Hand-over after the visit to a kitchen-cabinet maker. They run their own machines and pay for every repair. They need a CNC nesting router that cuts, grooves and drills whole sheets into cabinet parts. With similar customers I expect 150 a year.

**The work**
- Sheets of 1220 x 2440 x 18 mm, about 40 kg, laid by hand against fixed references. Every cutter's centre must run 10 mm past all four edges.
- Each job uses 6, 8, 10 and 15 mm cutters, with up to 6 kW at the cutter. The next cutter must be ready within 3 s.
- Rapid travel of at least 45 m/min; part sizes within 0.2 mm.
- Parts of 300 x 400 mm must not shift once cut free.
- The finished sheet goes forward on to a roller conveyor 850 mm high within 10 s, without lifting.

**The site**
- Floor space 3.2 m wide and 4.6 m long, all travel included; ceiling 3.2 m; forklift limit 2500 kg.
- 380 V three-phase, 15 kW in all, vacuum pump included. Air at 0.6 MPa.
- Their vacuum pump pulls 0.8 bar below the room's air through a 60 mm hose. Their extractor offers one 120 mm and one 60 mm hose.
- Two shifts, MDF dust, unheated hall.

**Upkeep and safety**
- Their fitter must change a failed spindle within an hour with hand tools, and buy wear parts from ordinary stockists.
- Stop buttons within reach at front and rear. Nothing raised may fall when power or air fails.

**Money and our shop**
- They will pay about 24,000 euros, so our works cost must stay under 16,000.
- We are a steel fabricator with a small machine shop. We can grind and drill long frames, but can't mill metal over 1 m long. There is no money for casting patterns or moulds.

# The design

**1. Worst cutting force: 800 N**
At 18,000 rpm, 4.5 kW gives 2.4 N m. At the edge of a 6 mm cutter that is 2.4 / 0.003 = 800 N. The 10 and 15 mm cutters get 6 kW, or 3.2 N m, but push less, because their radius is larger.

**2. Four cutters in three seconds: four spindles**
A tool-changing spindle that fetches from a rack 1.5 m away spends 3 m / 0.833 m/s = 3.6 s on travel alone, and costs more. So each cutter has its own plain spindle, 145 mm from the next, on an air slide of 120 mm stroke. At 200 mm/s a slide drops in 0.6 s. The price is width: the outer spindles are 435 apart, so 1790 of X travel between switches leaves 1355 that all four reach.

**3. A 4.6 m floor: the gantry moves**
A moving table needs two table lengths, 2 x 2800 = 5600 mm. A fixed table under a moving gantry takes about 4150.
- The bed is welded S235 box tube with side beams of 250 x 180 x 10. A cast bed needs a pattern we can't pay for.
- The gantry beam is 200 x 300 x 12 tube on columns 1720 apart. A head of about 255 kg (estimate) bends it by 2500 x 1720³ / (48 x 210,000 x 1.34 x 10⁸) = 0.009 mm.
- Head plates are 6061 aluminium, 15 to 25 thick, because the drives carry them.

**4. Straight guides without a long mill**
We can't mill a shoulder 3.6 m long. Bright-bar pads are welded on and ground true, and a row of dowels, reamed in line every 300 mm, becomes the datum edge of each X and Y rail. The Y rails lie on the bed's side faces under guards, and the Y racks' teeth face down, away from dust. The columns stand where their rails put them: M12 bolts pass 14.5 mm holes, the beam is squared, and only then are the joints reamed and dowelled.

**5. What each axis needs and has**
- **Y:** 800 N needed. Two 850 W servos with 5:1 reducers and 30-tooth pinions give 5.4 x 5 / 0.0239 = 1130 N each, 1070 after losses. With one rack, a cut at the far side would pull on a 1.49 m lever and load the four blocks, 340 apart on each side, with 800 x 1.49 / (2 x 0.34) = 1750 N each, skewing the gantry. Peak reducer torque is 14 x 5 = 70 N m against 110.
- **X:** the same drive, 1070 N against 800.
- **Z:** about 175 kg (estimate), or 1.7 kN. A 25 x 10 ball screw gives 3.05 kN. A pair of angular contact bearings takes the thrust, and the 12 N m brake holds 2π x 12 / 0.01 = 7.5 kN.
- **Air slides:** about 25 kg, or 245 N. A 50 mm cylinder lifts with 990 N and presses with 1180. A side force of 800 N, 267 below the lower blocks, puts 0.9 kN on each of them, or about 1.5 with the twist from the tool standing 118 ahead; they carry 11.4.
- **Ends of X and Y:** switches trip 60 before the buffers. I estimate 57 to stop the gantry. A margin of 3 is too thin for a guess: the stop must be worked out from the weighed gantry, and if it is longer, the control must slow the axes near their ends.

**6. Holding small parts, and skimming the board**
With friction of 0.3, a 300 x 400 part needs 800 / 0.3 / 0.12 m² = 22 kPa of suction. Four phenolic plates, each with its own valve, keep suction off empty areas. Grooves 40 apart spread it under an 18 mm MDF spoilboard.
Five pins behind the table and two at its left set the sheet, then drop. The lowest tool reaches z = 863, 5 into the board. Dropped pins end at 860 and 861, and the trough that holds the board's front edge ends at 860, so skimming clears them.

**7. Clearing the table with the gantry**
A separate unloader needs another axis. Instead two guided cylinders behind the beam lower a rubber lip by 80, and the gantry sweeps forward. With friction now taken high, sliding a sheet takes about 40 x 9.81 x 0.4 = 160 N; a quarter of rated torque gives 535 N. Dust falls through a slotted trough, 90 wide, at the front edge.
- Arms 349 long carry the lip forward under the beam, so it stops 97 past the table's edge. Arms of 259 would stop it 7 past the edge and leave about the last 80 mm of a sheet on the trough.
- So far forward, the pusher keeps 2800 - 2772 = 28 from the lowered spindle plates, and the gantry backs up 90 before the lip drops behind the sheet.
- The trough stands at 860. The lip rides on the board at 868, so it catches 860 + 18 - 868 = 10 of a sheet on the trough; at 852 it would catch 2.

**8. One extractor hose for four cutters**
Four open 90 mm hoses would share one 120 mm hose. A gate on each shuts the idle three. A mast carries the main hose above the head. Polycarbonate panes, 5 thick, close the head guard's windows, which would stop neither chips nor fingers if left open.

**9. Cables, air and stopping**
Drag chains beside the bed and behind the beam keep power apart from signals and air. One spindle cuts at a time, since all four would draw 21 kW. The stop circuit drops the air valves, brakes the drives and closes the Z brake; check valves hold raised slides. Each end of the apron has a boxed stop button 640 above the floor, because the control cabinet with its own button may stand out of reach.

**10. A spindle the fitter can change**
Each spindle is dowelled to a mount held by four M8 screws. With the head guard, hoses and dust shoe off, they are reached from the front. Fifteen of the 17 cylinders are ISO sizes, and rails and bearings are catalogue parts.

**Making, at 150 a year**
- Frames: sawn tube, bar and laser-cut plate, welded; most threads are drilled after welding, so heat can't shift them.
- Brackets, covers and trays: laser-cut; sheet parts are 2 mm, with 2 mm bends except at rolled corners.
- Head plates: milled in two set-ups, so features open to two faces; edge holes are drilled in a jig.
- Vacuum plates: routed. Pins: turned.
- Bought: rails, racks, reducers, servos, ball screw, spindles, cylinders, valves, hoses, chains, switches and guard panes.

**Assembly**
1. Weld, paint and level the bed; fit dowels, Y rails and racks.
2. Fit pins, valves, apron with its stop buttons, trough, vacuum plates and spoilboard.
3. Screw the columns to their blocks, fit the Y drives and set their mesh by the slotted plates; bolt on, square and dowel the beam.
4. Fit X rails and rack, then pusher and mast.
5. Build the carriage with screw and Z rails and set the X pinion's mesh, then fit backplate, air slides and spindles; tram them.
6. Add shoes, hoses, collector and head guard; lay cables, air and oil lines.
7. Test the stops, skim the board, set the lip and measure the tools.

**Check**
- 10 mm past the edges: met; 15 at the rear and 17 at the left are the smallest.
- Cutter ready in 3 s: to be tested, with spindle run-up.
- 6 kW at the cutter: met for 10 and 15 mm; the 6 and 8 mm cutters have 4.5. The buyer must say whether that is enough.
- 45 m/min: met on X and Y; 50, at 1667 motor rpm of 3000. Z runs at 15, which falls short if the buyer counts that axis too: ask.
- 0.2 mm: to be tested. The teeth have 0.3 play at nominal mesh; setting the pinion 0.3 deeper leaves about 0.08, plus the reducer's own play.
- Small parts hold: to be tested; 22 kPa needed of the pump's 80.
- Conveyor: height met, from 868 over the trough at 860 to 850. Full transfer: reach met with the conveyor set against the trough, as the lip stops 97 - 90 = 7 beyond it. Time to be tested; the sweep takes 2995 / 833 = 3.6 s at full speed, plus the slow start at a quarter of rated torque.
- Floor and ceiling: met for the bare machine, about 2.80 x 4.15 x 2.89 m, without the hose on the floor, the control cabinet or the gantry's guard. The cabinet still needs a place. Led straight out to the side, that hose would pass 3.2 m, so it must turn along the machine.
- 2500 kg: to be weighed; estimates run from 2200 to 2400, so the margin may be thin.
- 15 kW: to be tested; 6 for a spindle and 3.4 for servos leave 5.6 for pump and losses.
- Air, vacuum and dust connections: met for air, with a 0.6 MPa regulator, and for both 60 mm hoses, with 60 mm stubs on tank and trough. The mast hose has the extractor's 120 bore, but the sleeve to join the two isn't in the model yet.
- Two shifts in dust: to be tested; the racks still need greasing by hand.
- Unheated hall: not shown. Over a sheet's length the steel racks change by 2440 x 0.000012 = 0.03 per °C, so 7 °C uses up the 0.2; the control needs a temperature correction.
- Spindle change in an hour: to be tested.
- Wear parts from stockists: met for guides, bearings, racks and cylinders; spoilboard and lip are cut from stock sheet.
- Stop buttons: met at the rear, with one on the bed and one at each beam end, and at the front, with one on each end of the apron.
- Nothing falls: to be tested.
- Cost: not costed, so staying under 16,000 isn't shown; parts and hours must be priced before release. Tube frames, dowelled rails and plain spindles serve it.

Trade-offs I accept: nothing taller than 80 mm passes under the raised lip, and the spoilboard has only 5 mm to skim.

Not accepted: nothing keeps people clear of the gantry at 833 mm/s. Light curtains or bumpers must stop it in time, and which of them fit the floor space has to be worked out. The model below doesn't have them yet.

Next:
1. Guard the gantry: no release without it.
2. Ask about spindle power, and whether 45 m/min counts for Z: release waits for the answers.
3. Price parts and hours: release waits for the sum.

design.py (build123d, millimetres) builds the pieces and their assembly, and ends with product, the parts list, where each made piece names the folder of its shop programs. Its other words: bodies: what moves as one, the first standing still; joins: how the copies of a body hold; joints: a tree, each at 0 in the pose drawn; stops: copies that meet at the end of a range; couples: gears, screws, belts and cables; springs: their two ends; cables: drawn only; order: each copy with the way it comes from, and how far; show: about six seconds of the product at work; carries: the load of its use; yearly: how many are made in a year; spec: the ratings, loads, sizes and flows of such a product; drives: what moves each axis; tools: tool points with their payload. Part 1 of 5:

FILE: design.py
"""Four-spindle CNC nesting router: fixed vacuum table, moving gantry, one head with four air slides."""
import math
from contextlib import contextmanager

from build123d import *

# x runs from the machine's middle (on the head: from the head's middle), y from the table's front edge, z from the floor.

RIGHT, LEFT, BACK, FRONT, UP, DOWN = (1, 0, 0), (-1, 0, 0), (0, 1, 0), (0, -1, 0), (0, 0, 1), (0, 0, -1)
SIDES = (-1, 1)


def pm(size, middle=0):
    return (middle - size, middle + size)


def row(count, pitch, middle=0):
    return [middle + (k - (count - 1) / 2) * pitch for k in range(count)]


def grid(xs, ys, zs):
    xs, ys, zs = (v if isinstance(v, (list, tuple)) else [v] for v in (xs, ys, zs))
    return [(x, y, z) for x in xs for y in ys for z in zs]


def mid(span):
    return (span[0] + span[1]) / 2


def long(span):
    return span[1] - span[0]


# ---------------------------------------------------------------- standards
PITCH = {3: 0.5, 4: 0.7, 5: 0.8, 6: 1, 8: 1.25, 10: 1.5, 12: 1.75, 16: 2, 20: 2.5}
CLEAR = {3: 3.4, 4: 4.5, 5: 5.5, 6: 6.6, 8: 9, 10: 11, 12: 13.5}
CBORE = {4: (8, 4.5), 6: (11, 7), 8: (15, 9)}  # across, deep
SHEET, BEND_R = 2, 2
LEAD_IN = 0.5
RAILS = {25: dict(w=23, h=22, waist=16.6, screw=6, hole=7, head=11, sink=9, top=40, gap=5.5, wide=48, length=84, steel=58, holes=35, deep=8),
         15: dict(w=15, h=15, waist=11, screw=4, hole=4.5, head=7.5, sink=5.3, top=28, gap=4.3, wide=34, length=61.4, steel=39.4, holes=26, deep=5)}
RAIL_PITCH, RAIL_END = 60, 8
CYLINDERS = {50: dict(e=65, body=106, cap=33, holes=46.5, screw=8, collar=40, nose=26.8, rod=20, out=37, thread=16, pitch=1.5, stud=32, port=13.16),  # ISO 15552
             32: dict(e=47, body=94, cap=28, holes=32.5, screw=6, collar=30, nose=18, rod=12, out=26, thread=10, pitch=1.25, stud=22, port=9.73)}
BIG, SMALL = CYLINDERS[50], CYLINDERS[32]
COMPACT = dict(e=47, body=44, cap=12, out=7, stud=19)  # ISO 21287, bore 32; rod, ports and hole pattern as SMALL
BUFFER_D, BUFFER_H, TOP_BUFFER_H, BUFFER_STUD = 25, 20, 30, 18
END_BUFFER_D, END_BUFFER_H, END_BUFFER_STUD = 30, 30, 20
DOWEL_D, DOWEL_L = 5, 18  # ISO 2338, in H7 holes
REED, REED_SLOT = (5, 7, 28), 3
FITTING_UP, FITTING_OUT = 14, 22
GLANDS = {20: dict(hole=20.2, across=25, high=27, bore=13, stub=8, nut=(26, 6)), 12: dict(hole=12.2, across=15, high=21, bore=7, stub=7, nut=(18, 5))}  # M20 and M12 x 1.5
CLINCH_HOLE, STANDOFF_HOLE = 5.4, 4.2  # self-clinching M4 nut and M3 stand-off

# ---------------------------------------------------------------- axes
Y_STROKE, X_STROKE, Z_STROKE, AIR_STROKE = 3180, 1910, 200, 120  # X and Y from buffer to buffer
Z_TRIP, Z_OVERRUN = 4, 10  # above the top of the Z stroke: where the switch trips, and where the buffers meet
GATE_STROKE, PUSHER_STROKE, PIN_STROKE, SIDE_PIN_STROKE, AIR_CYLINDER_STROKE = 25, 80, 50, 40, 125
GANTRY_Y, HEAD_X = 3070, 70
Y_MID = 1695  # between the end switches the tools cover the whole spoilboard, and the pusher passes its front edge
Y_ENDS, OVERRUN = pm(Y_STROKE / 2, Y_MID), 60  # each end switch trips this far before its buffer; from 833 mm/s the gantry stops in 57, the head in 44

# ---------------------------------------------------------------- bed; box sections are (w, h, wall, corner radius)
BED_X, BED_Y, BED_TOP, BED_LOW = 790, (-130, 3520), 700, 130
SIDE_BEAM, LEG = (250, 180, 10, 15), (180, 180, 8, 15)
STRETCHER, CROSS, FRONT_CROSS, TANK = (100, 100, 6, 12), (120, 200, 8, 15), (50, 200, 6, 10), (120, 120, 6, 12)
BED_INNER = BED_X - LEG[0]
LEG_X, LEG_Z = BED_X - LEG[0] / 2, (55, BED_TOP - SIDE_BEAM[0])
LEG_PITCH = (long(BED_Y) - LEG[1]) / 2
LEG_YS = row(3, LEG_PITCH, mid(BED_Y))
BAY_YS = row(2, LEG_PITCH, mid(BED_Y))
CROSS_YS = row(3, 720, mid(BED_Y))
FOOT_PLATE, FOOT_SHIFT, FOOT_D, FOOT_PAD = (225, 240, 20), 17.5, 100, 14
FOOT_Z = LEG_Z[0] - FOOT_PLATE[2]
END_CAP_T = 5
PAD_T, RAIL_PAD_W, RACK_PAD_W = 15, 40, 30
RAIL_DOWEL_PITCH = 300  # a row of dowels, reamed in line, is each long rail's datum edge in place of a milled shoulder
Y_RAIL_Z, Y_RAIL_L = 650, 3640
Y_RACK_L, Y_RACK_Z = 3280, 582
Y_STOP, FLAG, SWITCH_GAP = (45, 40, 40), (20, 40, 90), 2
FLAG_OUT = FLAG[2] / 2 - OVERRUN
GUARD_L, GUARD_START, GUARD_H, GUARD_X = 1780, -60, 28, (745, 788, 815)
GUARD_YS, GUARD_SCREWS, GUARD_SCREW_X = (GUARD_START + GUARD_L / 2, GUARD_START + 1.5 * GUARD_L + 1), row(4, 520), 760
PANEL_Z, PANEL_LAP, PANEL_SCREW_Y, PANEL_SCREW_ZS = (232, 448), 45, 60, (255, 425)  # side panels
REAR_SCREW_XS, REAR_WINDOW = row(4, 360), (1100, 130)
DECK_X, DECK_Y, DECK_FOOT, DECK_SCREW_X, DECK_SCREW_YS = 620, (2870, BED_Y[1]), 40, 645, (2930, 3460)
DECK_RIB, DECK_RIB_COUNT = (40, 40, 3, 6), 4
TRAY_Y, TRAY_W, TRAY_SCREW_YS, SERVICE_Z = (1530, 3600), 230, row(4, 440), BED_LOW + STRETCHER[0] / 2
BASE_BOX, BASE_BOX_Y, BASE_BOX_LOW, BASE_BOX_LUG = (225, 390, 110), 1285, 70, 210  # the junction box passes 125 above it
REGULATOR_X, DUMP_X, REGULATOR_LUG, CROSS_Z = -450, -340, 40, BED_TOP - CROSS[1] / 2  # on the rear cross member
REAR_STOP_Z, GANTRY_STOP_XS = 640, pm(1060)  # stop buttons
STATION, STATION_BASE, STATION_WALL, STATION_SCREWS = (68, 53), 27, 2.5, ((-20, -27), (20, 27))
BED_EARTH, GANTRY_EARTH = (-BED_X, 1020, 155), (-110, 465)

# ---------------------------------------------------------------- cable chains
LANE_D, LANE_UP, Y_CHAIN_R, X_CHAIN_R = 38, 25, 100, 125
LANE_SPOTS = [(11.5 * math.cos(k * math.pi / 3), 11.5 * math.sin(k * math.pi / 3)) for k in range(6)] + [(0, 0)]
Y_LANE_XS, Y_LANE_Z, Y_CHAIN_START, X_CHAIN_START = row(3, 46, -945), BED_LOW + SHEET + LANE_UP, 1900, 200  # each chain is fixed at the middle of its moving end's way
BRACKET_W, BRACKET_L, BRACKET_FEET, BRACKET_BOLTS = 44, 30, pm(16), ((-17, -17), (17, 17))
MOTOR_D, ENCODER_D, FEED_D, SIGNAL_D, EARTH_D = 11, 8, 8, 7, 5

# ---------------------------------------------------------------- table
TABLE_W, TABLE_L, TABLE_Z, SPOIL_T = 1440, 2800, 850, 18
TILE = (TABLE_W / 2, TABLE_L / 2, 30)
TILE_XS, TILE_YS = pm(TILE[0] / 2), pm(TILE[1] / 2, TABLE_L / 2)
TILE_SCREW_XS, TILE_SCREW_YS = (-320, 330), (-660, -220, 220, 660)  # the inner row stands on islands, and goes in with thread sealant
GROOVE_W, GROOVE_DEEP, GROOVE_PITCH, ISLANDS, GASKET_H = 6, 5, 40, (16, 34), 7
GRID_X = 30  # each grid lies toward the table's middle, 20 from its neighbour
FEEDER_W, FEEDER_DEEP = 16, 16  # two channels cross at the port: four mouths, 1024 mm2 in all
PORT_D, PORT_PIPE, PORT_SEAT = 40, (50, 4, 70), 10
BEARER, MIDDLE_BEARER, BEARER_L = (80, 120, 6, 12), (120, 120, 6, 12), 1400
BEARER_YS = [TILE_YS[0] + y for y in TILE_SCREW_YS[:3]]  # and their mirror images; the middle bearer carries two rows of screws
TABLE_SIDE_T = 4
VALVE_XS, VALVE_SEAT, VALVE_BALL, VALVE_TOP, VALVE_TAIL = row(4, 320), 20, 95, 180, 70
NIPPLE, NIPPLE_PITCH, PUMP_STUB, PUMP_PORT = (47.8, 3.9, 50), 2.309, (60, 3, 70), 50  # tubes: across, wall, long; the nipple is G1 1/2
TANK_LUG = (40, 20, 30)
TANK_Y, TANK_Z = BED_Y[1] - TANK_LUG[1] - TANK[0] / 2, BED_LOW + TANK[1] / 2  # its ends lie on the flats of the rear legs, which close them
TANK_PORT_XS, VACUUM_SWITCH_X, VACUUM_SWITCH_THREAD = [*VALVE_XS, 0], -80, (12, 1.5)  # the vent valve stands in the middle
PIN_XS, PIN_Y, PIN_D, PIN_L, PIN_TOP, PIN_TAP = row(5, 222), 2832, 20, 50, 910, 25
TOMMY_HOLE, TOMMY_DOWN = 5.5, 10
SIDE_PIN_X, SIDE_PIN_L, SIDE_PIN_GUIDE, SIDE_PIN_HOLE = -670, 70, 20.5, 24  # one in each left zone, guided by its vacuum plate; they stand retracted
SIDE_PIN_FACE = COMPACT["body"] + SIDE_PIN_STROKE
SIDE_PIN_SCREWS = [(v, v, 0) for v in pm(SMALL["holes"] / 2)]
PIN_BAR, PIN_VALVE_X = (1120, 65, 10), -520
PIN_FACE_Z = PIN_TOP - PIN_L - PIN_STROKE - SMALL["out"]

# ---------------------------------------------------------------- front
APRON_W, APRON_H, APRON_R, APRON_Y = 1600, BED_TOP - BED_LOW, 35, -170
APRON_Z = (BED_TOP + BED_LOW) / 2
NAME_W, NAME_H, NAME_SWEEP, NAME_DEEP = 1030, 323, 200, 16
NAME_AT = (APRON_W / 2 - NAME_W / 2, APRON_Y, BED_TOP - NAME_H / 2)
NAME_STUDS = [(x + 40, z) for x in row(3, 420) for z in pm(110)]
STOP_PAD_T = 8
FRONT_STOPS = ((-745, APRON_Y, 640), (745, APRON_Y - NAME_DEEP - STOP_PAD_T, 640))  # beside the conveyor; the right one stands on a pad on the name panel
STOP_CABLE_D, STOP_CABLE_Z = 20, 340  # where their cables pass the apron, below the name panel
LUG, LUG_XS, LUG_SCREW_Y = (40, 78, 4), pm(500), -105
TROUGH_L, TROUGH_W, TROUGH_H, TROUGH_TAB = 1360, 90, 160, 32  # its back holds the spoilboard's front edge, and ends below the skimmed board
SLOT_COUNT, SLOT_PITCH, SLOT_L, SLOT_W, SLOT_ANGLE = 18, 70, 90, 14, 30
TROUGH_OUTLET_X, TROUGH_OUTLET_Y = 520, 3
TROUGH_SCREW_X = TROUGH_L / 2 + 21

# ---------------------------------------------------------------- drives, all
MODULE, TOOTH_PITCH, PINION_TEETH, BACKLASH = 1.5, 5, 30, 0.15
PINION_R = PINION_TEETH * TOOTH_PITCH / (2 * math.pi)
RACK, RACK_SCREW_PITCH, RACK_SCREW_OFF = 20, 125, 10.5
RATIO, REDUCER_L, REDUCER_PILOT, REDUCER_PCD, REDUCER_SHAFT = 5, 127, 80, 100, 22
PINION_HUB, PINION_FACE, KEY, END_WASHER_T = 40, (56, 76), (6, 28, 3.5), 4
DRIVE_PLATE, DRIVE_SCREWS, DRIVE_SLOT, DRIVE_OPENING = (190, 130, 12), (78, 45), 6, 120
SERVO_FLANGE, SERVO_PILOT, SERVO_PCD, SERVO_L, SERVO_SHAFT, SERVO_BRAKE = 130, 110, 145, 137, (19, 58), 36
SERVO_PLUGS = ((75, 13), (122, 9))  # behind the flange, radius: power, encoder
PLUG_OFF, PLUG_OUT = 78, 40
SERVO_HOLES = grid(pm(SERVO_PCD / 8 ** 0.5), pm(SERVO_PCD / 8 ** 0.5), 0)
REDUCER_HOLES = grid(pm(REDUCER_PCD / 8 ** 0.5), pm(REDUCER_PCD / 8 ** 0.5), 0)
NIP_GUARD, NIP_GUARD_Y, STRIKE = (170, 60, 45), (-16, 45), 10  # wide, over the pinion, deep; its ends strike the buffers
NIP_GUARD_SCREWS, STOP_OUT = grid(pm(72), STRIKE, 0), NIP_GUARD[0] / 2 + END_BUFFER_H
SWITCH_D, SWITCH_L = 12, 60

# ---------------------------------------------------------------- gantry
PLATE_T = 25  # carriage plate, drive shelf, and the side plates at their block seats
SIDE_PLATE_X, SIDE_PLATE_L, SIDE_PLATE_Z = BED_X + PAD_T + RAILS[25]["top"], 440, (450, 745)
SIDE_PLATE_T, BLOCK_SEAT = 30, (-RAILS[25]["wide"] / 2 - 2, RAILS[25]["wide"] / 2)  # the seat is milled after welding; its upper shoulder rests on the blocks
SIDE_PLATE_OUT = SIDE_PLATE_X + PLATE_T
SIDE_PLATE_IN = SIDE_PLATE_OUT - SIDE_PLATE_T
Y_BLOCKS, Y_SWITCH_Z, JUNCTION_LUG = pm(170), 470, 60
Y_PINION_Z = Y_RACK_Z - RACK_SCREW_OFF - PINION_R
Y_BUFFER_X, Y_STOP_Z = SIDE_PLATE_IN - NIP_GUARD[2] / 2, Y_PINION_Z - STRIKE
COLUMN, COLUMN_X = (120, 200, 10, 15), 860
COLUMN_FOOT, COLUMN_FOOT_T = (-60, 115), 20
COLUMN_SLOT = ((15, 90), (110, 202))  # cable way
TOE, TOE_LAND, GUSSET, GUSSET_Y, CORBEL, RIB_T = 90, 10, (70, 100), 85, (60, 70), 10
CAP, SEAT_W, CAP_BOLTS, CAP_HOLE = (304, 210, 14.5), 150, (120, 45), 14.5  # ground after welding; the wide holes let the columns stand where their rails put them
BEAM, BEAM_L, BEAM_Z, BEAM_END_T = (200, 300, 12, 24), 2240, 1225, 12
BEAM_FRONT, BEAM_REAR = pm(BEAM[0] / 2, GANTRY_Y)
BEAM_LOW, BEAM_TOP = pm(BEAM[1] / 2, BEAM_Z)
COLUMN_Z = (SIDE_PLATE_Z[1] + COLUMN_FOOT_T, BEAM_LOW - 2 * CAP[2])
X_RAIL_ZS, X_RAIL_L = pm(120, BEAM_Z), 2220
X_RACK_L, X_RACK_Y = 2000, 3018
X_PINION_Y = X_RACK_Y + RACK_SCREW_OFF + PINION_R
X_STOP, X_STOP_Y, X_STOP_SCREWS, X_BUFFER_UP, X_SWITCH_Y = (40, 110, 40), X_PINION_Y + STRIKE, pm(40), 25, 3134
X_TRAY_X, X_TRAY_W, X_TRAY_Z, X_TRAY_SCREW_Z = (-760, BEAM_L / 2), 165, 1352, 1325
X_TRAY_SCREW_XS, X_TRAY_SLOT, X_LANE_Z = row(5, 440, mid(X_TRAY_X)), ((900, 980), (3275, 3321)), X_TRAY_Z + SHEET + LANE_UP
COVER_X, COVER_Z, COVER_L, COVER_BEVEL = (950, 1165), (470, COLUMN_Z[0] + SHEET), 430, 82
COVER_SCREW_X, COVER_SCREW_YS = 962, row(3, 170)
OILER_AT, OILER_PITCH, OILER_SCREWS, OILER_H = (75, -175), 14, {2: pm(30), 3: pm(37)}, 34  # screws by the number of ways
JUNCTION = (160, (-120, 205), (305, 425))
PUMP_X, PUMP_LUG, BEAM_VALVE_Z = -350, 75, 1200
PUSHER, PUSHER_L, PUSHER_Z = (50, 50, 4, 8), 1340, 983
PUSHER_FRONT, PUSHER_FACE_T = 2800, 8  # two arms carry the bar forward under the beam, to 28 behind the lowered spindle plates
WIPER_T, WIPER_Z, WIPER_SET = 8, (TABLE_Z + SPOIL_T + PUSHER_STROKE, 1004), 6  # lowered, the lip touches the spoilboard; its slots let it follow the skimming
WIPER_SCREW_XS = row(7, 180)
PUSHER_Y = PUSHER_FRONT + PUSHER_FACE_T + WIPER_T + PUSHER[0] / 2
PUSHER_XS, PUSHER_BODY, PUSHER_BORE, PUSHER_GUIDES, PUSHER_GUIDE_D = pm(625), (90, 45, 190), 32, pm(32), 16
PUSHER_ARM, PUSHER_PLATE_T, PUSHER_PORTS, PUSHER_CAP, PUSHER_PISTON = (80, 15), 12, (20, 100), 12, 18
PUSHER_REEDS = grid(34, PUSHER_BODY[1], [PUSHER_CAP + PUSHER_PISTON / 2 + z for z in (0, PUSHER_STROKE)])  # at the piston's middle, down and up
PUSHER_PLATE_Z = -PUSHER_PLATE_T - 2
PUSHER_BODY_Z = PUSHER_Z + PUSHER_ARM[1] - PUSHER_PLATE_Z
PUSHER_MOUNTS, ARM_SCREWS = grid(pm(14), 0, (133, 173)), grid(pm(14), (10, 35), PUSHER_PLATE_Z)
WEB_T, WEB_Y, WEB_HUMPS = 4, PUSHER_Y, ((545, 0), (495, 43), (390, 43), (335, 21), (250, 43))
MAST_X, MAST_Z, MAST_TIP, MAST_R, MAST, MAST_YS = 1285, (1110, 2730), 445, 75, (25, 25, 2, 3), pm(65, GANTRY_Y)
MAST_WEB, MAST_WEB_Z, MAST_WINDOW, MAST_WINDOW_ZS = (228, 5), 1236, (95, 36), pm(46, 8)
MAST_FLANGE, MAST_SCREWS = (160, 250, 10), grid(0, pm(30), pm(80))
RING, RING_ZS, RING_XS = (140, 3, 35), (1223, 1590, 2100, 2320, 2470), (530, 1015)
MAIN_HOSE, MAIN_HOSE_TAIL, STRAP_XS = (120, 129, 134, 22), ((1500, 290), (1805, 70)), (720, 1140)  # bore, over valleys, over ribs, pitch of the ribs
HOSE_OFF = MAST[0] / 2 + RING[0] / 2

# ---------------------------------------------------------------- carriage, above its lower end
CARRIAGE_W, CARRIAGE_Z = 340, (1060, 1810)
CARRIAGE_BACK = BEAM_FRONT - PAD_T - RAILS[25]["top"]
CARRIAGE_FRONT = CARRIAGE_BACK - PLATE_T
X_BLOCKS = pm(100)
X_SHELF_W, X_SHELF_Z, X_SHELF_END = 250, (1430, 1430 + PLATE_T), 3160
X_SHELF_SCREWS = row(4, 70)
CHEEK_XS, CHEEK_T, CHEEK_SCREW_ZS, CHEEK_SCREW_YS, CHEEK_WINDOW = pm(107), 20, (1500, 1630, 1760), (3030, 3140), (135, 230, 30)
CHEEK_OILER, Z_OILER = (2955, 1565), (210, 1470)  # y and z; x and z
Z_RAIL_XS, Z_RAIL_L, Z_RAIL_MID = pm(145), 640, 1395
RISER, RISER_W, RISER_SHOULDER, RISER_DOWELS = 30, 40, 3, pm(270)
Z_BLOCKS = pm(150, 1493)
SCREW_Y, SCREW_TOP, SCREW_D, SCREW_LEAD, SCREW_L = CARRIAGE_FRONT - 34, 1686, 25, 10, 340
JOURNAL, JOURNAL_L, DRIVE_END = 20, 53, (17, 25)
NUT_D, NUT_L, NUT_FLANGE, NUT_Z = 40, 85, (62, 48, 12), 1640
NUT_HOLES = [(25.5 * math.cos(math.radians(a)), 25.5 * math.sin(math.radians(a)), 0) for a in (0, 45, 135, 180, 225, 315)]
NUT_BLOCK, NUT_SCREWS = (132, 60), grid(pm(52), 0, pm(10, -22))  # its screws lie between the air rails, and are tightened with the nut at the fixed bearing
BLOCK_W, BLOCK_Y, BLOCK_SCREW_XS, BLOCK_DOWEL_XS, Z_BUFFER_XS = 150, (-32, 34), pm(62), pm(44), pm(44)
FIXED_BEARING, TAIL_BEARING = (47, 14), (42, 12)  # 7204 and 6004
FIXED_Z = (NUT_Z + Z_OVERRUN + TOP_BUFFER_H, SCREW_TOP + 2 * FIXED_BEARING[1])
TAIL_Z = (NUT_Z - NUT_BLOCK[1] - Z_STROKE - BUFFER_H - 30, NUT_Z - NUT_BLOCK[1] - Z_STROKE - BUFFER_H)
BEARING_CAP, BEARING_CAP_SCREWS, BEARING_LIP = (64, 8), grid(pm(25), pm(25), 0), 39
BEARING_NIP = 0.4  # the outer rings stand proud of their block, so the cap clamps them whatever their width tolerance
SPACER, LOCK_NUT, COUPLING, COUPLING_Z = (28, 11), (32, 9.6), (50, 56), 1740
Z_MOTOR_PLATE, Z_MOTOR_SCREWS, Z_MOTOR_DOWEL_XS = (260, 140, 20), (-115, -85, 85, 115), pm(100)
Z_SWITCH = (-40, NUT_Z + Z_TRIP)
HEAD_BOX_W, HEAD_BOX_Y, HEAD_BOX_Z, LIP = 340, (3000, 3280), (CARRIAGE_Z[1], 2075), 22
LID_SCREW_YS, END_LIP, LID_GASKET_T, LID_Z = row(3, 115, mid(HEAD_BOX_Y)), 20, 3, HEAD_BOX_Z[1] + 2  # the lid squeezes its gasket by a third
LANE_YS, LANE_Z, LANE_HOLE = (3202, 3250), 2030, 42
LANE_CABLES = ([MOTOR_D] * 6, [ENCODER_D] * 2 + [SIGNAL_D] * 2 + [FEED_D] * 2)
ENTRY_FRAME, ENTRY_SCREWS = (20, 100, 76), grid(0, pm(42), pm(31))
SPINDLE_ENTRIES = grid(row(4, 70), HEAD_BOX_Y[0], 2040)
Z_MOTOR_Z = CARRIAGE_Z[1] + Z_MOTOR_PLATE[2]
Z_ENTRIES = [(PLUG_OFF, HEAD_BOX_Y[0], Z_MOTOR_Z + SERVO_PLUGS[0][0]), (PLUG_OFF, HEAD_BOX_Y[0], Z_MOTOR_Z + SERVO_PLUGS[1][0] + SERVO_BRAKE)]
ISLAND_ENTRIES, SWITCH_ENTRY = grid(pm(140), HEAD_BOX_Y[0], (1960, 1910)), (Z_SWITCH[0], HEAD_BOX_Y[0], 1900)
FLOOR_ENTRIES = [(PLUG_OFF, 3240, HEAD_BOX_Z[0]), (PLUG_OFF, 3200, HEAD_BOX_Z[0]), (0, X_SWITCH_Y, HEAD_BOX_Z[0])]
STRIP, STRIP_Y, STRIP_LUG, STRIP_WAYS = (220, 44, 48), 3085, 125, 42
BOX_EARTH, LID_EARTH = (135, 3190, HEAD_BOX_Z[0] + SHEET), (-120, 3190, LID_Z)
BOARD, BOARD_AT, BOARD_HOLES, STANDOFF_H = (160, 90, 1.6), (-45, 3210), grid(pm(74), pm(39), 0), 10
LONG_HEADER_XS, SHORT_HEADER_XS, HEADER_YS = pm(46), pm(12), pm(36)

# ---------------------------------------------------------------- Z slide and air slides
SLIDE_T = 20
BACKPLATE_W, BACKPLATE_Z = 580, (1261, 1741)
BACKPLATE_BACK = CARRIAGE_FRONT - RISER - RAILS[25]["top"]
BACKPLATE_FRONT = BACKPLATE_BACK - SLIDE_T
STATIONS = row(4, 145)
AIR_RAIL_XS, AIR_RAIL_L, AIR_RAIL_MID, AIR_BLOCKS = pm(40), 400, 1493, (1450, 1660)
SPINDLE_PLATE_W, SPINDLE_PLATE_Z = 136, (1275, 1700)
SPINDLE_PLATE_BACK = BACKPLATE_FRONT - RAILS[15]["top"]
SPINDLE_PLATE_FRONT = SPINDLE_PLATE_BACK - SLIDE_T
SPINDLE_BODY, SPINDLE_BACK, NOSE, NOSE_Z, FAN_H = (120, 106, 280), 55, (85, 65), 1260, 50
MOUNT_T, MOUNT_TOP, MOUNT_ZS = 15, 1688, (1290, 1672)  # each spindle is dowelled to a mount, which is screwed on from the front and trammed about a dowel
MOUNT_FRONT = SPINDLE_PLATE_FRONT - MOUNT_T
MOUNT_SCREWS, MOUNT_PIVOT = grid(pm(55), MOUNT_FRONT, MOUNT_ZS[0]) + grid(pm(40), MOUNT_FRONT, MOUNT_ZS[1]), (0, SPINDLE_PLATE_FRONT, MOUNT_ZS[0])
SPINDLE_Y, SPINDLE_SCREW_ZS = MOUNT_FRONT - SPINDLE_BACK, (1370, 1550)
SPINDLE_SCREWS, SPINDLE_DOWELS = grid(pm(40), 0, SPINDLE_SCREW_ZS), grid(0, 0, SPINDLE_SCREW_ZS)
SPINDLE_LEAD = (-63, 340)  # where the cable leaves the terminal box
CUTTERS, SHANK, SKIM = (6, 8, 10, 15), 12, 5  # at their lowest the tools reach this far into the spoilboard
TOOL_Z = TABLE_Z + SPOIL_T - SKIM + Z_STROKE + AIR_STROKE
AIR_Y, ROD_LUG, ROD_LUG_Y, ROD_LUG_SCREWS = 2732, (56, 15), (2702, 2797), pm(18)
FACING = (1, -1, 1, -1)  # the ports of each pair of cylinders face each other; the spindles' cables rise on the other side
WAY_OFF, WAY_Y, WAY_BUSH = 52.5, 2720, (22, 26, 32)  # the bush's bore, body and flange
WAY_XS = [x - way * WAY_OFF for x, way in zip(STATIONS, FACING)]
AIR_STOP, AIR_STOP_SCREWS, AIR_STOP_Y, SET_SCREW_L, SET_SCREW_OUT = (35, 25, 50), pm(12), BACKPLATE_FRONT - 14, 30, 5
AIR_STOP_Z = SPINDLE_PLATE_Z[1] - AIR_STROKE - SET_SCREW_OUT - AIR_STOP[2] / 2
SHELF_FRONT, SHELF_Z, SHELF_SCREWS = 2610, (BACKPLATE_Z[1], BACKPLATE_Z[1] + SLIDE_T), (-275, -145, 145, 275)
ISLAND_XS, ISLAND_Y, VALVE_PITCH, VALVE_H = pm(145), 2645, 18, 53
VALVE_COVER, VALVE_COVER_Z, VALVE_COVER_SCREWS = (560, 112), 1758, row(3, 145)
STAY_T, STAY_SCREWS = 6, [(BACKPLATE_FRONT + SLIDE_T / 2, z) for z in (1643, 1700)] + [(y, mid(SHELF_Z)) for y in (2665, 2760)]
COLLECTOR_Y, COLLECTOR_Z, COLLECTOR_LID_T = (2465, 2695), (1951, 2050), 5
COLLECTOR_SCREWS = grid((-272, -163, 163, 272), pm(long(COLLECTOR_Y) / 2 - 14, mid(COLLECTOR_Y)), COLLECTOR_Z[1])
GATE_XS, HOSE_Y, GATE_DISC = (-238, -88, 88, 238), 2540, (98, 6)
GATE_FACE_Z = COLLECTOR_Z[1] + COLLECTOR_LID_T
GATE_SHUT_Z = GATE_FACE_Z - BIG["out"] - GATE_STROKE - 8 - GATE_DISC[1]
SPIGOT, OUTLET, OUTLET_Y = (90, 2, 84), (120, 2, 60), 2615
BRANCH_HOSE, HOSE_Z, HOSE_CUFF, HOSE_BOW_Z, HOSE_BOWS = (89.6, 95, 98, 15), (1385, 1945), 45, 1600, (-272, -167, 13, 273)
BAND_W = 12
SHOE_W, SHOE_Y, SHOE_Z, SHOE_T, SHOE_R, SKIRT_H = 128, (-200, 52), 1300, 3, 12, 47
BRUSH_T, BRUSH_Z = 4, (1200, 1265)
CLAMP_T, CLAMP_SCREWS, CLAMP_EAR, CLAMP_SLIT = 15, [(-45, 42, 0), (45, 42, 0), (-45, -42, 0)], (25, -64), 6
FRAME_W, FRAME_H, FRAME_Y, FRAME_Z = 630, 305, 2470, 1410
WINDOW_X, WINDOW_H, WINDOW_CUT, WINDOW_BEVEL, LOUVRE = (24, 266), 244, 75, 16, (7, 18)
FRAME_SCREWS, WING_X, WING_SCREWS = (296, 120), (280, 400, 225), (245, 110)
PANE, PANE_XS, PANE_SCREWS = (268, 290, 5), pm(mid(WINDOW_X)), (120, 136)  # one over each window and its louvres
PANE_MOUNTS = grid([x + u for x in PANE_XS for u in pm(PANE_SCREWS[0])], 0, pm(PANE_SCREWS[1]))

GANTRY_DATUM, HEAD_DATUM = (0, GANTRY_Y, BEAM_Z), (0, BACKPLATE_FRONT, 1500)


# ================================================================ features
def about(point):
    """Puts the piece's own origin at this point of its link."""
    return Locations(-Vector(point))


def frame(origin, z=UP, x=None):
    return Location(Plane(origin, x_dir=x, z_dir=z))


def seats(points, way, at=Location()):
    return [at * frame(p, way) for p in points]


def moved(points, x=0, y=0, z=0):
    return [(p[0] + x, p[1] + y, p[2] + z) for p in points]


def block(xs, ys, zs, mode=Mode.ADD):
    with Locations((mid(xs), mid(ys), mid(zs))):
        Box(abs(long(xs)), abs(long(ys)), abs(long(zs)), mode=mode)


def bosses(points, way, d, height):
    with Locations(*seats(points, way)):
        Cylinder(d / 2, height, align=(Align.CENTER, Align.CENTER, Align.MIN))


def holes(points, way, d, depth):
    """Holes from the face that looks toward way."""
    with Locations(*seats(points, way)):
        Cylinder(d / 2, depth, align=(Align.CENTER, Align.CENTER, Align.MAX), mode=Mode.SUBTRACT)


def counterbores(points, way, screw, depth):
    with Locations(*seats(points, way)):
        CounterBoreHole(CLEAR[screw] / 2, CBORE[screw][0] / 2, CBORE[screw][1], depth)


def taps(points, way, d, depth, pitch=None):
    """Blind tapped holes, drilled three pitches past the thread."""
    pitch = pitch or PITCH[d]
    core = round(d - pitch + 0.001, 1) / 2
    end = depth + 3 * pitch
    with Locations(*seats(points, way)):
        add(turned([(0, 0), (d / 2, 0), (d / 2, -depth), (core, -depth), (core, -end), (0, -end - core * math.tan(math.radians(31)))]), mode=Mode.SUBTRACT)


def dowel_holes(points, way):
    """Blind and reamed, for half a dowel."""
    r, depth = DOWEL_D / 2, DOWEL_L / 2 + 1
    with Locations(*seats(points, way)):
        add(turned([(0, 0), (r, 0), (r, -depth), (0, -depth - r * math.tan(math.radians(31)))]), mode=Mode.SUBTRACT)


def bore(point, way, d, depth):
    """A seat with its lead-in."""
    with Locations(frame(point, way)):
        add(turned([(0, 0), (d / 2 + LEAD_IN, 0), (d / 2, -LEAD_IN), (d / 2, -depth), (0, -depth)]), mode=Mode.SUBTRACT)


def outline(corners):
    """A closed sketch through corners (u, v) or (u, v, radius)."""
    with BuildSketch() as sketch:
        Polygon(*[c[:2] for c in corners], align=None)
        for c in corners:
            if len(c) > 2:
                fillet(sketch.vertices().sort_by_distance((c[0], c[1], 0))[0], c[2])
    return sketch.sketch


def oblong(us, vs, r):
    return outline([(us[0], vs[0], r), (us[1], vs[0], r), (us[1], vs[1], r), (us[0], vs[1], r)])


def folded(corners, t=SHEET):
    """The section of a bent sheet, from its middle line; a corner's third number is its inside radius."""
    points, sides = [Vector(c[0], c[1]) for c in corners], {1: [], -1: []}
    for k, p in enumerate(points):
        a = (p - points[k - 1] if k else points[1] - p).normalized()
        b = (points[k + 1] - p).normalized() if k < len(points) - 1 else a
        turn, r = a.cross(b).Z, corners[k][2] if len(corners[k]) > 2 else BEND_R
        for side, found in sides.items():
            q = p + Vector(0, 0, side).cross(a + b) * (t / 2 / (1 + a.dot(b)))
            found.append((q.X, q.Y) if abs(turn) < 1e-6 else (q.X, q.Y, r if turn * side > 0 else r + t))
    return outline(sides[1] + sides[-1][::-1])


def prism(sketch, axis, span, mode=Mode.ADD):
    """Extrudes a sketch along X (drawn in y, z), Y (drawn in x, z) or Z."""
    plane, way = {"X": (Plane.YZ, RIGHT), "Y": (Plane.XZ, BACK), "Z": (Plane.XY, UP)}[axis]
    add(extrude(Pos(Vector(way) * span[0]) * (plane * sketch), amount=long(span), dir=way, mode=Mode.PRIVATE), mode=mode)


def turned(profile):
    with BuildPart(mode=Mode.PRIVATE) as solid:
        with BuildSketch(Plane.XZ):
            Polygon(*profile, align=None)
        revolve(axis=Axis.Z)
    return solid.part


def box_tube(section, length, axis):
    w, h, wall, r = section
    with BuildPart(mode=Mode.PRIVATE) as tube:
        with BuildSketch({"X": Plane.YZ, "Y": Plane.ZX, "Z": Plane.XY}[axis]):
            RectangleRounded(w, h, r)
            RectangleRounded(w - 2 * wall, h - 2 * wall, r - wall, mode=Mode.SUBTRACT)
        extrude(amount=length / 2, both=True)
    return tube.part


def round_tube(size):
    d, wall, length = size
    with BuildPart() as tube:
        with BuildSketch():
            Circle(d / 2)
            Circle(d / 2 - wall, mode=Mode.SUBTRACT)
        extrude(amount=length)
    return tube.part


def hexagon(across, span):
    with BuildSketch() as sketch:
        RegularPolygon(across / 2, 6, major_radius=False)
    prism(sketch.sketch, "Z", span)


def rail_holes(length, middle=0):
    return row(int((length - 2 * RAIL_END) // RAIL_PITCH) + 1, RAIL_PITCH, middle)


def rail_dowels(length):
    return grid(row(int(length // RAIL_DOWEL_PITCH + 0.7), RAIL_DOWEL_PITCH), -(RAILS[25]["w"] + DOWEL_D) / 2, PAD_T / 2)


def rack_holes(length):
    return row(int((length - 2 * RACK) // RACK_SCREW_PITCH) + 1, RACK_SCREW_PITCH)


def block_holes(size, middles):
    return [v for m in middles for v in pm(RAILS[size]["holes"] / 2, m)]


def valve_screws(count):
    return pm(count * VALVE_PITCH / 2 + 7)


# ================================================================ bed
def station_screws(x, y, z):
    """Two of a stop station's four holes, the same from front and rear."""
    return [(x - u, y, z + v) for u, v in STATION_SCREWS]


def air_unit_screws(y):
    return grid((*pm(REGULATOR_LUG, REGULATOR_X), *pm(REGULATOR_LUG, DUMP_X)), y, CROSS_Z)


def side_beam(side):
    w, h, wall, _ = SIDE_BEAM
    with BuildPart() as beam:
        add(box_tube(SIDE_BEAM, long(BED_Y) - END_CAP_T, "Y"))
        with about((side * LEG_X, mid(BED_Y) - END_CAP_T / 2, BED_TOP - w / 2)):
            holes(grid(side * GUARD_SCREW_X, [g + y for g in GUARD_YS for y in GUARD_SCREWS], BED_TOP), UP, 6, wall)
            holes(grid(side * DECK_SCREW_X, DECK_SCREW_YS, BED_TOP) + grid(side * TROUGH_SCREW_X, pm(20, -TROUGH_W / 2), BED_TOP), UP, 6, wall)
            if side < 0:
                holes([p for y in TILE_YS for p in moved(SIDE_PIN_SCREWS, SIDE_PIN_X, y, BED_TOP)], UP, 5, wall)
    return beam.part


def make_left_side_beam():
    return side_beam(-1)


def make_right_side_beam():
    return side_beam(1)


def make_side_beam_cap():
    with BuildPart() as cap:
        prism(oblong(pm(SIDE_BEAM[1] / 2), pm(SIDE_BEAM[0] / 2), SIDE_BEAM[3]), "Z", (0, END_CAP_T))
    return cap.part


def make_leg():
    with BuildPart() as leg:
        add(box_tube(LEG, long(LEG_Z), "Z"))
        holes(grid(LEG[0] / 2, pm(PANEL_SCREW_Y), [z - mid(LEG_Z) for z in PANEL_SCREW_ZS]), RIGHT, 6, LEG[2])
    return leg.part


def make_foot_plate():
    w, length, t = FOOT_PLATE
    with BuildPart() as plate:
        prism(oblong(pm(w / 2, FOOT_SHIFT), pm(length / 2), 10), "Z", (0, t))
        holes([(0, 0, t)], UP, 20, t)
    return plate.part


def stretcher(screw_ys=()):
    with BuildPart() as tube:
        add(box_tube(STRETCHER, LEG_PITCH - LEG[1], "Y"))
        if screw_ys:
            holes(grid(-STRETCHER[1] / 2, screw_ys, 0), LEFT, 6, STRETCHER[2])
    return tube.part


def make_stretcher():
    return stretcher()


def make_box_stretcher():
    return stretcher([y - BAY_YS[0] for y in pm(BASE_BOX_LUG, BASE_BOX_Y)])


def make_tray_stretcher():
    return stretcher(TRAY_SCREW_YS)


def cross_tube(section, points=(), way=UP):
    with BuildPart() as tube:
        add(box_tube(section, 2 * BED_INNER, "X"))
        if points:
            holes(points, way, 6, section[2])
    return tube.part


def make_cross_member():
    return cross_tube(CROSS)


def make_front_cross_member():
    return cross_tube(FRONT_CROSS, grid(LUG_XS, 0, -FRONT_CROSS[1] / 2), DOWN)


def make_rear_cross_member():
    back = CROSS[0] / 2
    with BuildPart() as member:
        add(cross_tube(CROSS))
        with about((0, 0, CROSS_Z)):
            holes(grid(REAR_SCREW_XS, back, CROSS_Z) + air_unit_screws(back), BACK, 6, CROSS[2])
            holes(station_screws(0, back, REAR_STOP_Z), BACK, 4, CROSS[2])
    return member.part


def make_tie():
    return cross_tube(STRETCHER)


def make_front_tie():
    return cross_tube(STRETCHER, grid(LUG_XS, LUG_SCREW_Y - BED_Y[0] - STRETCHER[0] / 2, STRETCHER[1] / 2))


def make_vacuum_tank():
    w, h, wall, _ = TANK
    with BuildPart() as tank:
        add(box_tube(TANK, 2 * BED_INNER, "X"))
        holes(grid(TANK_PORT_XS, 0, h / 2), UP, PORT_D, wall)
        holes([(VACUUM_SWITCH_X, 0, h / 2)], UP, VACUUM_SWITCH_THREAD[0], wall)
        holes([(0, w / 2, 0)], BACK, PUMP_PORT, wall)
    return tank.part


def make_tank_lug():
    w, t, h = TANK_LUG
    with BuildPart() as lug:
        block(pm(w / 2), (-t, 0), pm(h / 2))
        holes([(0, 0, 0)], BACK, 6, t)
    return lug.part


def make_hose_stub():
    return round_tube(PUMP_STUB)


def bearer(section, rows):
    with BuildPart() as tube:
        add(box_tube(section, BEARER_L, "X"))
        holes(grid([side * (TILE_XS[0] + x) for side in SIDES for x in TILE_SCREW_XS], rows, section[1] / 2), UP, 6, section[2])
    return tube.part


def make_bearer():
    return bearer(BEARER, 0)


def make_middle_bearer():
    return bearer(MIDDLE_BEARER, pm(TILE[1] / 2 - TILE_SCREW_YS[-1]))


def make_table_side():
    with BuildPart() as side:
        Box(TABLE_L, BEARER[1], TABLE_SIDE_T)
    return side.part


def make_pin_bar():
    length, w, t = PIN_BAR
    with BuildPart() as bar:
        block(pm(length / 2), (TABLE_L - PIN_Y, TABLE_L - PIN_Y + w), (0, t))
        holes(grid(PIN_XS, 0, t), UP, SMALL["collar"] + 0.5, t)
        holes([p for x in PIN_XS for p in grid(pm(SMALL["holes"] / 2, x), pm(SMALL["holes"] / 2), t)], UP, CLEAR[6], t)
        holes(grid([PIN_VALVE_X + x for x in valve_screws(2)], 0, t), UP, 6, t)
    return bar.part


def pin_of(length):
    r = PIN_D / 2
    with BuildPart() as pin:
        add(turned([(0, 0), (r - LEAD_IN, 0), (r, LEAD_IN), (r, length - 2), (r - 2, length), (0, length)]))
        taps([(0, 0, 0)], DOWN, SMALL["thread"], PIN_TAP, SMALL["pitch"])
        holes([(r, 0, length - TOMMY_DOWN)], RIGHT, TOMMY_HOLE, PIN_D)  # for the bar that tightens it
    return pin.part


def make_stop_pin():
    return pin_of(PIN_L)


def make_side_pin():
    return pin_of(SIDE_PIN_L)


def pad(length, width, screws, dowels=()):
    with BuildPart() as bar:
        Box(length, width, PAD_T)
        holes(grid(screws, 0, PAD_T / 2), UP, 6, PAD_T)
        if dowels:
            holes(dowels, UP, DOWEL_D, PAD_T)
    return bar.part


def make_y_rail_pad():
    return pad(Y_RAIL_L, RAIL_PAD_W, rail_holes(Y_RAIL_L), rail_dowels(Y_RAIL_L))


def make_x_rail_pad():
    return pad(X_RAIL_L, RAIL_PAD_W, rail_holes(X_RAIL_L), rail_dowels(X_RAIL_L))


def make_y_rack_pad():
    return pad(Y_RACK_L, RACK_PAD_W, rack_holes(Y_RACK_L))


def make_x_rack_pad():
    return pad(X_RACK_L, RACK_PAD_W, rack_holes(X_RACK_L))


def make_y_stop():
    length, w, h = Y_STOP
    with BuildPart() as stop:
        block((0, length), pm(w / 2), pm(h / 2))
        taps([(Y_BUFFER_X - BED_X, w / 2, 0)], BACK, 8, END_BUFFER_STUD + 2)
    return stop.part


def make_switch_flag():
    with BuildPart() as flag:
        block(pm(FLAG[2] / 2), pm(FLAG[0] / 2), (0, FLAG[1]))
    return flag.part


def make_vacuum_plate():
    w, length, t = TILE
    rim = RectangleRounded(ISLANDS[0] * GROOVE_PITCH + GROOVE_W, ISLANDS[1] * GROOVE_PITCH + GROOVE_W, GROOVE_W / 2).wire()
    island = Wire.make_rect(GROOVE_PITCH - GROOVE_W, GROOVE_PITCH - GROOVE_W)
    grooves = Face(rim, [at * island for at in GridLocations(GROOVE_PITCH, GROOVE_PITCH, *ISLANDS)])
    with BuildSketch() as feeders:  # they end one groove inside the gasket
        for count, turn in zip(ISLANDS, (0, 90)):
            SlotCenterToCenter((count - 2) * GROOVE_PITCH, FEEDER_W, rotation=turn)
    with BuildPart() as plate:
        block(pm(w / 2), pm(length / 2), (-t, 0))
        counterbores(grid(TILE_SCREW_XS, TILE_SCREW_YS, 0), UP, 6, t)
        holes([(SIDE_PIN_X - TILE_XS[0], 0, 0)], UP, SIDE_PIN_GUIDE, t)
        with Locations((GRID_X, 0, 0)):
            holes([(0, 0, 0)], UP, PORT_D, t)
            holes([(0, 0, -t)], DOWN, PORT_PIPE[0] + 0.2, PORT_SEAT)
            prism(feeders.sketch, "Z", (-FEEDER_DEEP, 0), Mode.SUBTRACT)
            prism(grooves, "Z", (-GROOVE_DEEP, 0), Mode.SUBTRACT)
    return plate.part


def make_port_pipe():
    return round_tube(PORT_PIPE)


def make_spoilboard():
    with BuildPart() as board:
        Box(TABLE_W, TABLE_L, SPOIL_T)
        holes(grid(SIDE_PIN_X, pm(TILE[1] / 2), SPOIL_T / 2), UP, SIDE_PIN_HOLE, SPOIL_T)
    return board.part


# ================================================================ covers of the bed
NAME_CORNERS = [(NAME_W / 2, NAME_H / 2, APRON_R), (-NAME_W / 2, NAME_H / 2, APRON_R), (-NAME_W / 2, -NAME_H / 2, NAME_SWEEP), (NAME_W / 2, -NAME_H / 2, APRON_R)]


def make_apron():
    with BuildPart() as apron:
        prism(oblong(pm(APRON_W / 2), pm(APRON_H / 2), APRON_R), "Y", (0, SHEET))
        holes([(NAME_AT[0] + x, 0, NAME_AT[2] - APRON_Z + z) for x, z in NAME_STUDS], FRONT, CLEAR[6], SHEET)
        holes(moved(station_screws(*FRONT_STOPS[0]), y=-APRON_Y, z=-APRON_Z), FRONT, CLINCH_HOLE, SHEET)
        holes([(p[0], 0, STOP_CABLE_Z - APRON_Z) for p in FRONT_STOPS], FRONT, STOP_CABLE_D, SHEET)
    return apron.part


def make_apron_rim():
    x, z, r = (APRON_W - SHEET) / 2, (APRON_H - SHEET) / 2, APRON_R - SHEET
    with BuildPart() as rim:
        prism(folded([(-x, 0.25), (-x, z, r), (x, z, r), (x, 0.25)]), "Y", (SHEET, BED_Y[0] - APRON_Y))
    return rim.part


def make_apron_lug():
    w, length, t = LUG
    with BuildPart() as lug:
        block(pm(w / 2), (0, length), pm(t / 2))
        holes([(0, LUG_SCREW_Y - APRON_Y - SHEET, t / 2)], UP, CLEAR[6], t)
    return lug.part


def make_name_panel():
    with BuildPart() as panel:
        prism(outline(NAME_CORNERS), "Y", (-NAME_DEEP, SHEET - NAME_DEEP))
    return panel.part


def make_stop_pad():
    half = STATION[0] / 2
    with BuildPart() as plate:
        prism(oblong(pm(half), pm(half), 5), "Y", (0, STOP_PAD_T))
        holes(station_screws(0, 0, 0), FRONT, 4, STOP_PAD_T)
    return plate.part


def make_name_panel_rim():
    corners = [(x - math.copysign(SHEET / 2, x), z - math.copysign(SHEET / 2, z), r - SHEET) for x, z, r in NAME_CORNERS]
    with BuildPart() as rim:
        prism(folded([(corners[0][0], 0.25), *corners, (corners[0][0], -0.25)]), "Y", (SHEET - NAME_DEEP, 0))
    return rim.part


def make_dust_trough():
    front, back, h = (SHEET - TROUGH_W) / 2, TROUGH_W / 2 - SHEET, SHEET / 2
    with BuildSketch() as slots:
        with GridLocations(SLOT_PITCH, 1, SLOT_COUNT, 1):
            SlotOverall(SLOT_L, SLOT_W, rotation=SLOT_ANGLE)
    with BuildPart() as trough:
        prism(folded([(back, h), (front, h), (front, TROUGH_H - h), (back, TROUGH_H - h)]), "X", pm(TROUGH_L / 2))
        prism(slots.sketch, "Z", (TROUGH_H - SHEET, TROUGH_H), Mode.SUBTRACT)
        holes([(TROUGH_OUTLET_X, TROUGH_OUTLET_Y, 0)], DOWN, PUMP_STUB[0] - 2 * PUMP_STUB[1], SHEET)
    return trough.part


def make_trough_back():
    with BuildPart() as back:
        block(pm(TROUGH_L / 2), (TROUGH_W / 2 - SHEET, TROUGH_W / 2), (0, TROUGH_H))
    return back.part


def make_trough_end():
    h = SHEET / 2
    with BuildPart() as end:
        prism(folded([(h, TROUGH_H), (h, h), (TROUGH_TAB, h)]), "Y", pm(TROUGH_W / 2))
        holes(grid(TROUGH_SCREW_X - TROUGH_L / 2, pm(20), SHEET), UP, CLEAR[6], SHEET)
    return end.part


def make_rail_guard():
    foot, web, lip = (x - GUARD_SCREW_X for x in GUARD_X)
    with BuildPart() as guard:
        prism(folded([(foot, SHEET / 2), (web, SHEET / 2), (web, GUARD_H), (lip, GUARD_H)]), "Y", pm(GUARD_L / 2))
        holes(grid(0, GUARD_SCREWS, SHEET), UP, CLEAR[6], SHEET)
    return guard.part


def make_side_panel():
    with BuildPart() as panel:
        prism(oblong(pm((LEG_PITCH - LEG[1]) / 2 + PANEL_LAP), pm(long(PANEL_Z) / 2), 10), "X", (0, SHEET))
        holes(grid(SHEET, pm(LEG_PITCH / 2 - PANEL_SCREW_Y), [z - mid(PANEL_Z) for z in PANEL_SCREW_ZS]), RIGHT, CLEAR[6], SHEET)
    return panel.part


REAR_FACE, DECK_RIB_Z = BED_Y[1] + SHEET, TABLE_Z - SHEET - DECK_RIB[1] / 2
REAR_SCREWS, REAR_TOP_SCREWS = grid(REAR_SCREW_XS, REAR_FACE, (TANK_Z, CROSS_Z)), grid(REAR_SCREW_XS, REAR_FACE, DECK_RIB_Z)
REAR_DATUM = (0, BED_Y[1], APRON_Z)


def make_rear_panel():
    half = [(BED_X, BED_LOW, 10), (BED_X, BED_TOP, 10), (DECK_X, BED_TOP), (DECK_X, TABLE_Z, 4)]
    ys = (BED_Y[1], REAR_FACE)
    with BuildPart() as panel, about(REAR_DATUM):
        prism(outline(half + [(-c[0], *c[1:]) for c in half[::-1]]), "Y", ys)
        prism(oblong(pm(REAR_WINDOW[0] / 2), pm(REAR_WINDOW[1] / 2, BED_LOW + TANK[1] + VALVE_BALL), 20), "Y", ys, Mode.SUBTRACT)
        holes([(0, ys[1], TANK_Z)], BACK, PUMP_STUB[0] + 12, SHEET)
        holes(REAR_SCREWS + air_unit_screws(REAR_FACE), BACK, CLEAR[6], SHEET)
        holes(REAR_TOP_SCREWS + station_screws(0, REAR_FACE, REAR_STOP_Z), BACK, CLEAR[4], SHEET)
    return panel.part

def make_rear_deck():
    h = SHEET / 2
    half = [(DECK_X + DECK_FOOT, h), (DECK_X - h, h), (DECK_X - h, TABLE_Z - BED_TOP - h)]
    with BuildPart() as deck:
        prism(folded(half + [(-x, z) for x, z in half[::-1]]), "Y", pm(long(DECK_Y) / 2))
        holes(grid(pm(DECK_SCREW_X), [y - mid(DECK_Y) for y in DECK_SCREW_YS], SHEET), UP, CLEAR[6], SHEET)
    return deck.part


def make_deck_rib():
    with BuildPart() as rib:
        add(box_tube(DECK_RIB, 2 * (DECK_X - SHEET - BEND_R), "X"))
        holes(grid(REAR_SCREW_XS, DECK_RIB[0] / 2, 0), BACK, 4, DECK_RIB[2])
    return rib.part


Y_CHAIN_SCREWS = grid([x + foot for x in Y_LANE_XS for foot in BRACKET_FEET], Y_CHAIN_START, BED_LOW)


def make_y_chain_tray():
    h, up = SHEET / 2, SERVICE_Z - BED_LOW
    with BuildPart() as tray:
        prism(folded([(-h, up + 15), (-h, h), (-TRAY_W, h), (-TRAY_W, 30)]), "Y", [y - BAY_YS[1] for y in TRAY_Y])
        holes(grid(0, TRAY_SCREW_YS, up), RIGHT, CLEAR[6], SHEET)
        holes(moved(Y_CHAIN_SCREWS, BED_X, -BAY_YS[1], -BED_LOW), DOWN, CLEAR[4], SHEET)
    return tray.part


# ================================================================ gantry
SIDE_PLATE_DATUM = (SIDE_PLATE_X, 0, Y_RAIL_Z)
Y_BLOCK_SCREWS = grid(SIDE_PLATE_OUT, block_holes(25, Y_BLOCKS), block_holes(25, [Y_RAIL_Z]))


def make_side_plate():
    with BuildPart() as plate, about(SIDE_PLATE_DATUM):
        block((SIDE_PLATE_IN, SIDE_PLATE_OUT), pm(SIDE_PLATE_L / 2), SIDE_PLATE_Z)
        block((SIDE_PLATE_IN, SIDE_PLATE_X), pm(SIDE_PLATE_L / 2), [Y_RAIL_Z + z for z in BLOCK_SEAT], Mode.SUBTRACT)
        holes([(SIDE_PLATE_OUT, 0, Y_PINION_Z)], RIGHT, DRIVE_OPENING, SIDE_PLATE_T)
        counterbores(Y_BLOCK_SCREWS, RIGHT, 6, PLATE_T)
        holes(grid(SIDE_PLATE_OUT, pm(DRIVE_SCREWS[0]), pm(DRIVE_SCREWS[1], Y_PINION_Z)), RIGHT, 10, SIDE_PLATE_T)
        counterbores([(SIDE_PLATE_OUT, u, Y_PINION_Z - v) for u, v, _ in NIP_GUARD_SCREWS], RIGHT, 8, SIDE_PLATE_T)
        holes([(SIDE_PLATE_OUT, 0, Y_SWITCH_Z)], RIGHT, SWITCH_D, SIDE_PLATE_T)
        holes(grid(SIDE_PLATE_OUT, pm(JUNCTION_LUG), Y_SWITCH_Z), RIGHT, 6, SIDE_PLATE_T)
    return plate.part


def make_column_foot():
    top = COLUMN_FOOT_T / 2
    with BuildPart() as foot:
        prism(oblong(COLUMN_FOOT, pm(SIDE_PLATE_L / 2), 10), "Z", (-top, top))
        prism(oblong(*COLUMN_SLOT, 10), "Z", (-top, top), Mode.SUBTRACT)
        holes(grid(COVER_SCREW_X - COLUMN_X, COVER_SCREW_YS, top) + grid(OILER_AT[0], [OILER_AT[1] + y for y in OILER_SCREWS[2]], top), UP, 6, COLUMN_FOOT_T)
    return foot.part


def make_gusset():
    w, h = GUSSET
    with BuildPart() as gusset:
        prism(outline([(0, 0), (w, 0), (w, -RIB_T), (RIB_T, -h), (0, -h)]), "Y", pm(RIB_T / 2))
    return gusset.part


def make_column():
    return box_tube(COLUMN, long(COLUMN_Z), "Z")


def make_column_toe():
    with BuildPart() as toe:
        prism(outline([(-TOE / 2, 0), (TOE / 2, 0), (TOE / 2, TOE_LAND + TOE), (-TOE / 2, TOE_LAND)]), "X", pm(COLUMN[0] / 2))
    return toe.part


def make_corbel():
    w, h = CORBEL
    with BuildPart() as corbel:
        prism(outline([(0, 0), (w, 0), (w - 8, 8 - h, 45), (0, -h)]), "Y", pm(RIB_T / 2))
    return corbel.part


def flange(width, hole):
    with BuildPart() as plate:
        prism(oblong(pm(CAP[0] / 2), pm(width / 2), 8), "Z", (0, CAP[2]))
        holes(grid(pm(CAP_BOLTS[0]), pm(CAP_BOLTS[1]), CAP[2]), UP, hole, CAP[2])
        holes(grid(pm(CAP_BOLTS[0]), 0, CAP[2]), UP, 8, CAP[2])  # dowels, H7; reamed through both once the gantry is squared
    return plate.part


def make_column_cap():
    return flange(CAP[1], CAP_HOLE)


def make_beam_seat():
    return flange(SEAT_W, 12)


X_STOP_X = X_STROKE / 2 + STOP_OUT + X_STOP[0] / 2
PUSHER_SCREWS = [p for x in PUSHER_XS for p in moved(PUSHER_MOUNTS, x, BEAM_REAR, PUSHER_BODY_Z)]


def make_beam():
    wall = BEAM[2]
    with BuildPart() as beam:
        add(box_tube(BEAM, BEAM_L - 2 * BEAM_END_T, "X"))
        with about(GANTRY_DATUM):
            holes(moved(grid(pm(X_STOP_X), X_STOP_SCREWS, BEAM_TOP), y=X_STOP_Y), UP, 10, wall)
            holes(PUSHER_SCREWS, BACK, 8, wall)
            holes([p for x in GANTRY_STOP_XS for p in station_screws(x, BEAM_REAR, BEAM_VALVE_Z)], BACK, 4, wall)
            holes(grid(X_TRAY_SCREW_XS, BEAM_REAR, X_TRAY_SCREW_Z) + grid((*pm(PUMP_LUG, PUMP_X), *valve_screws(2)), BEAM_REAR, BEAM_VALVE_Z), BACK, 6, wall)
    return beam.part


def beam_end(points):
    with BuildPart() as end:
        prism(oblong(pm(BEAM[0] / 2), pm(BEAM[1] / 2), BEAM[3]), "X", (-BEAM_END_T, 0))
        if points:
            holes(points, RIGHT, 10, BEAM_END_T)
    return end.part


def make_left_beam_end():
    return beam_end([])


def make_right_beam_end():
    return beam_end(MAST_SCREWS)


def make_x_stop():
    w, length, h = X_STOP
    with BuildPart() as stop:
        block(pm(w / 2), pm(length / 2), (0, h))
        holes(grid(0, X_STOP_SCREWS, h), UP, CLEAR[10], h)
        taps([(-w / 2, 0, X_BUFFER_UP)], LEFT, 8, END_BUFFER_STUD + 2)
    return stop.part


X_TRAY_DATUM = (mid(X_TRAY_X), BEAM_REAR, X_TRAY_Z)
X_CHAIN_SCREWS = grid(X_CHAIN_START, [y + foot for y in LANE_YS for foot in BRACKET_FEET], X_TRAY_Z)
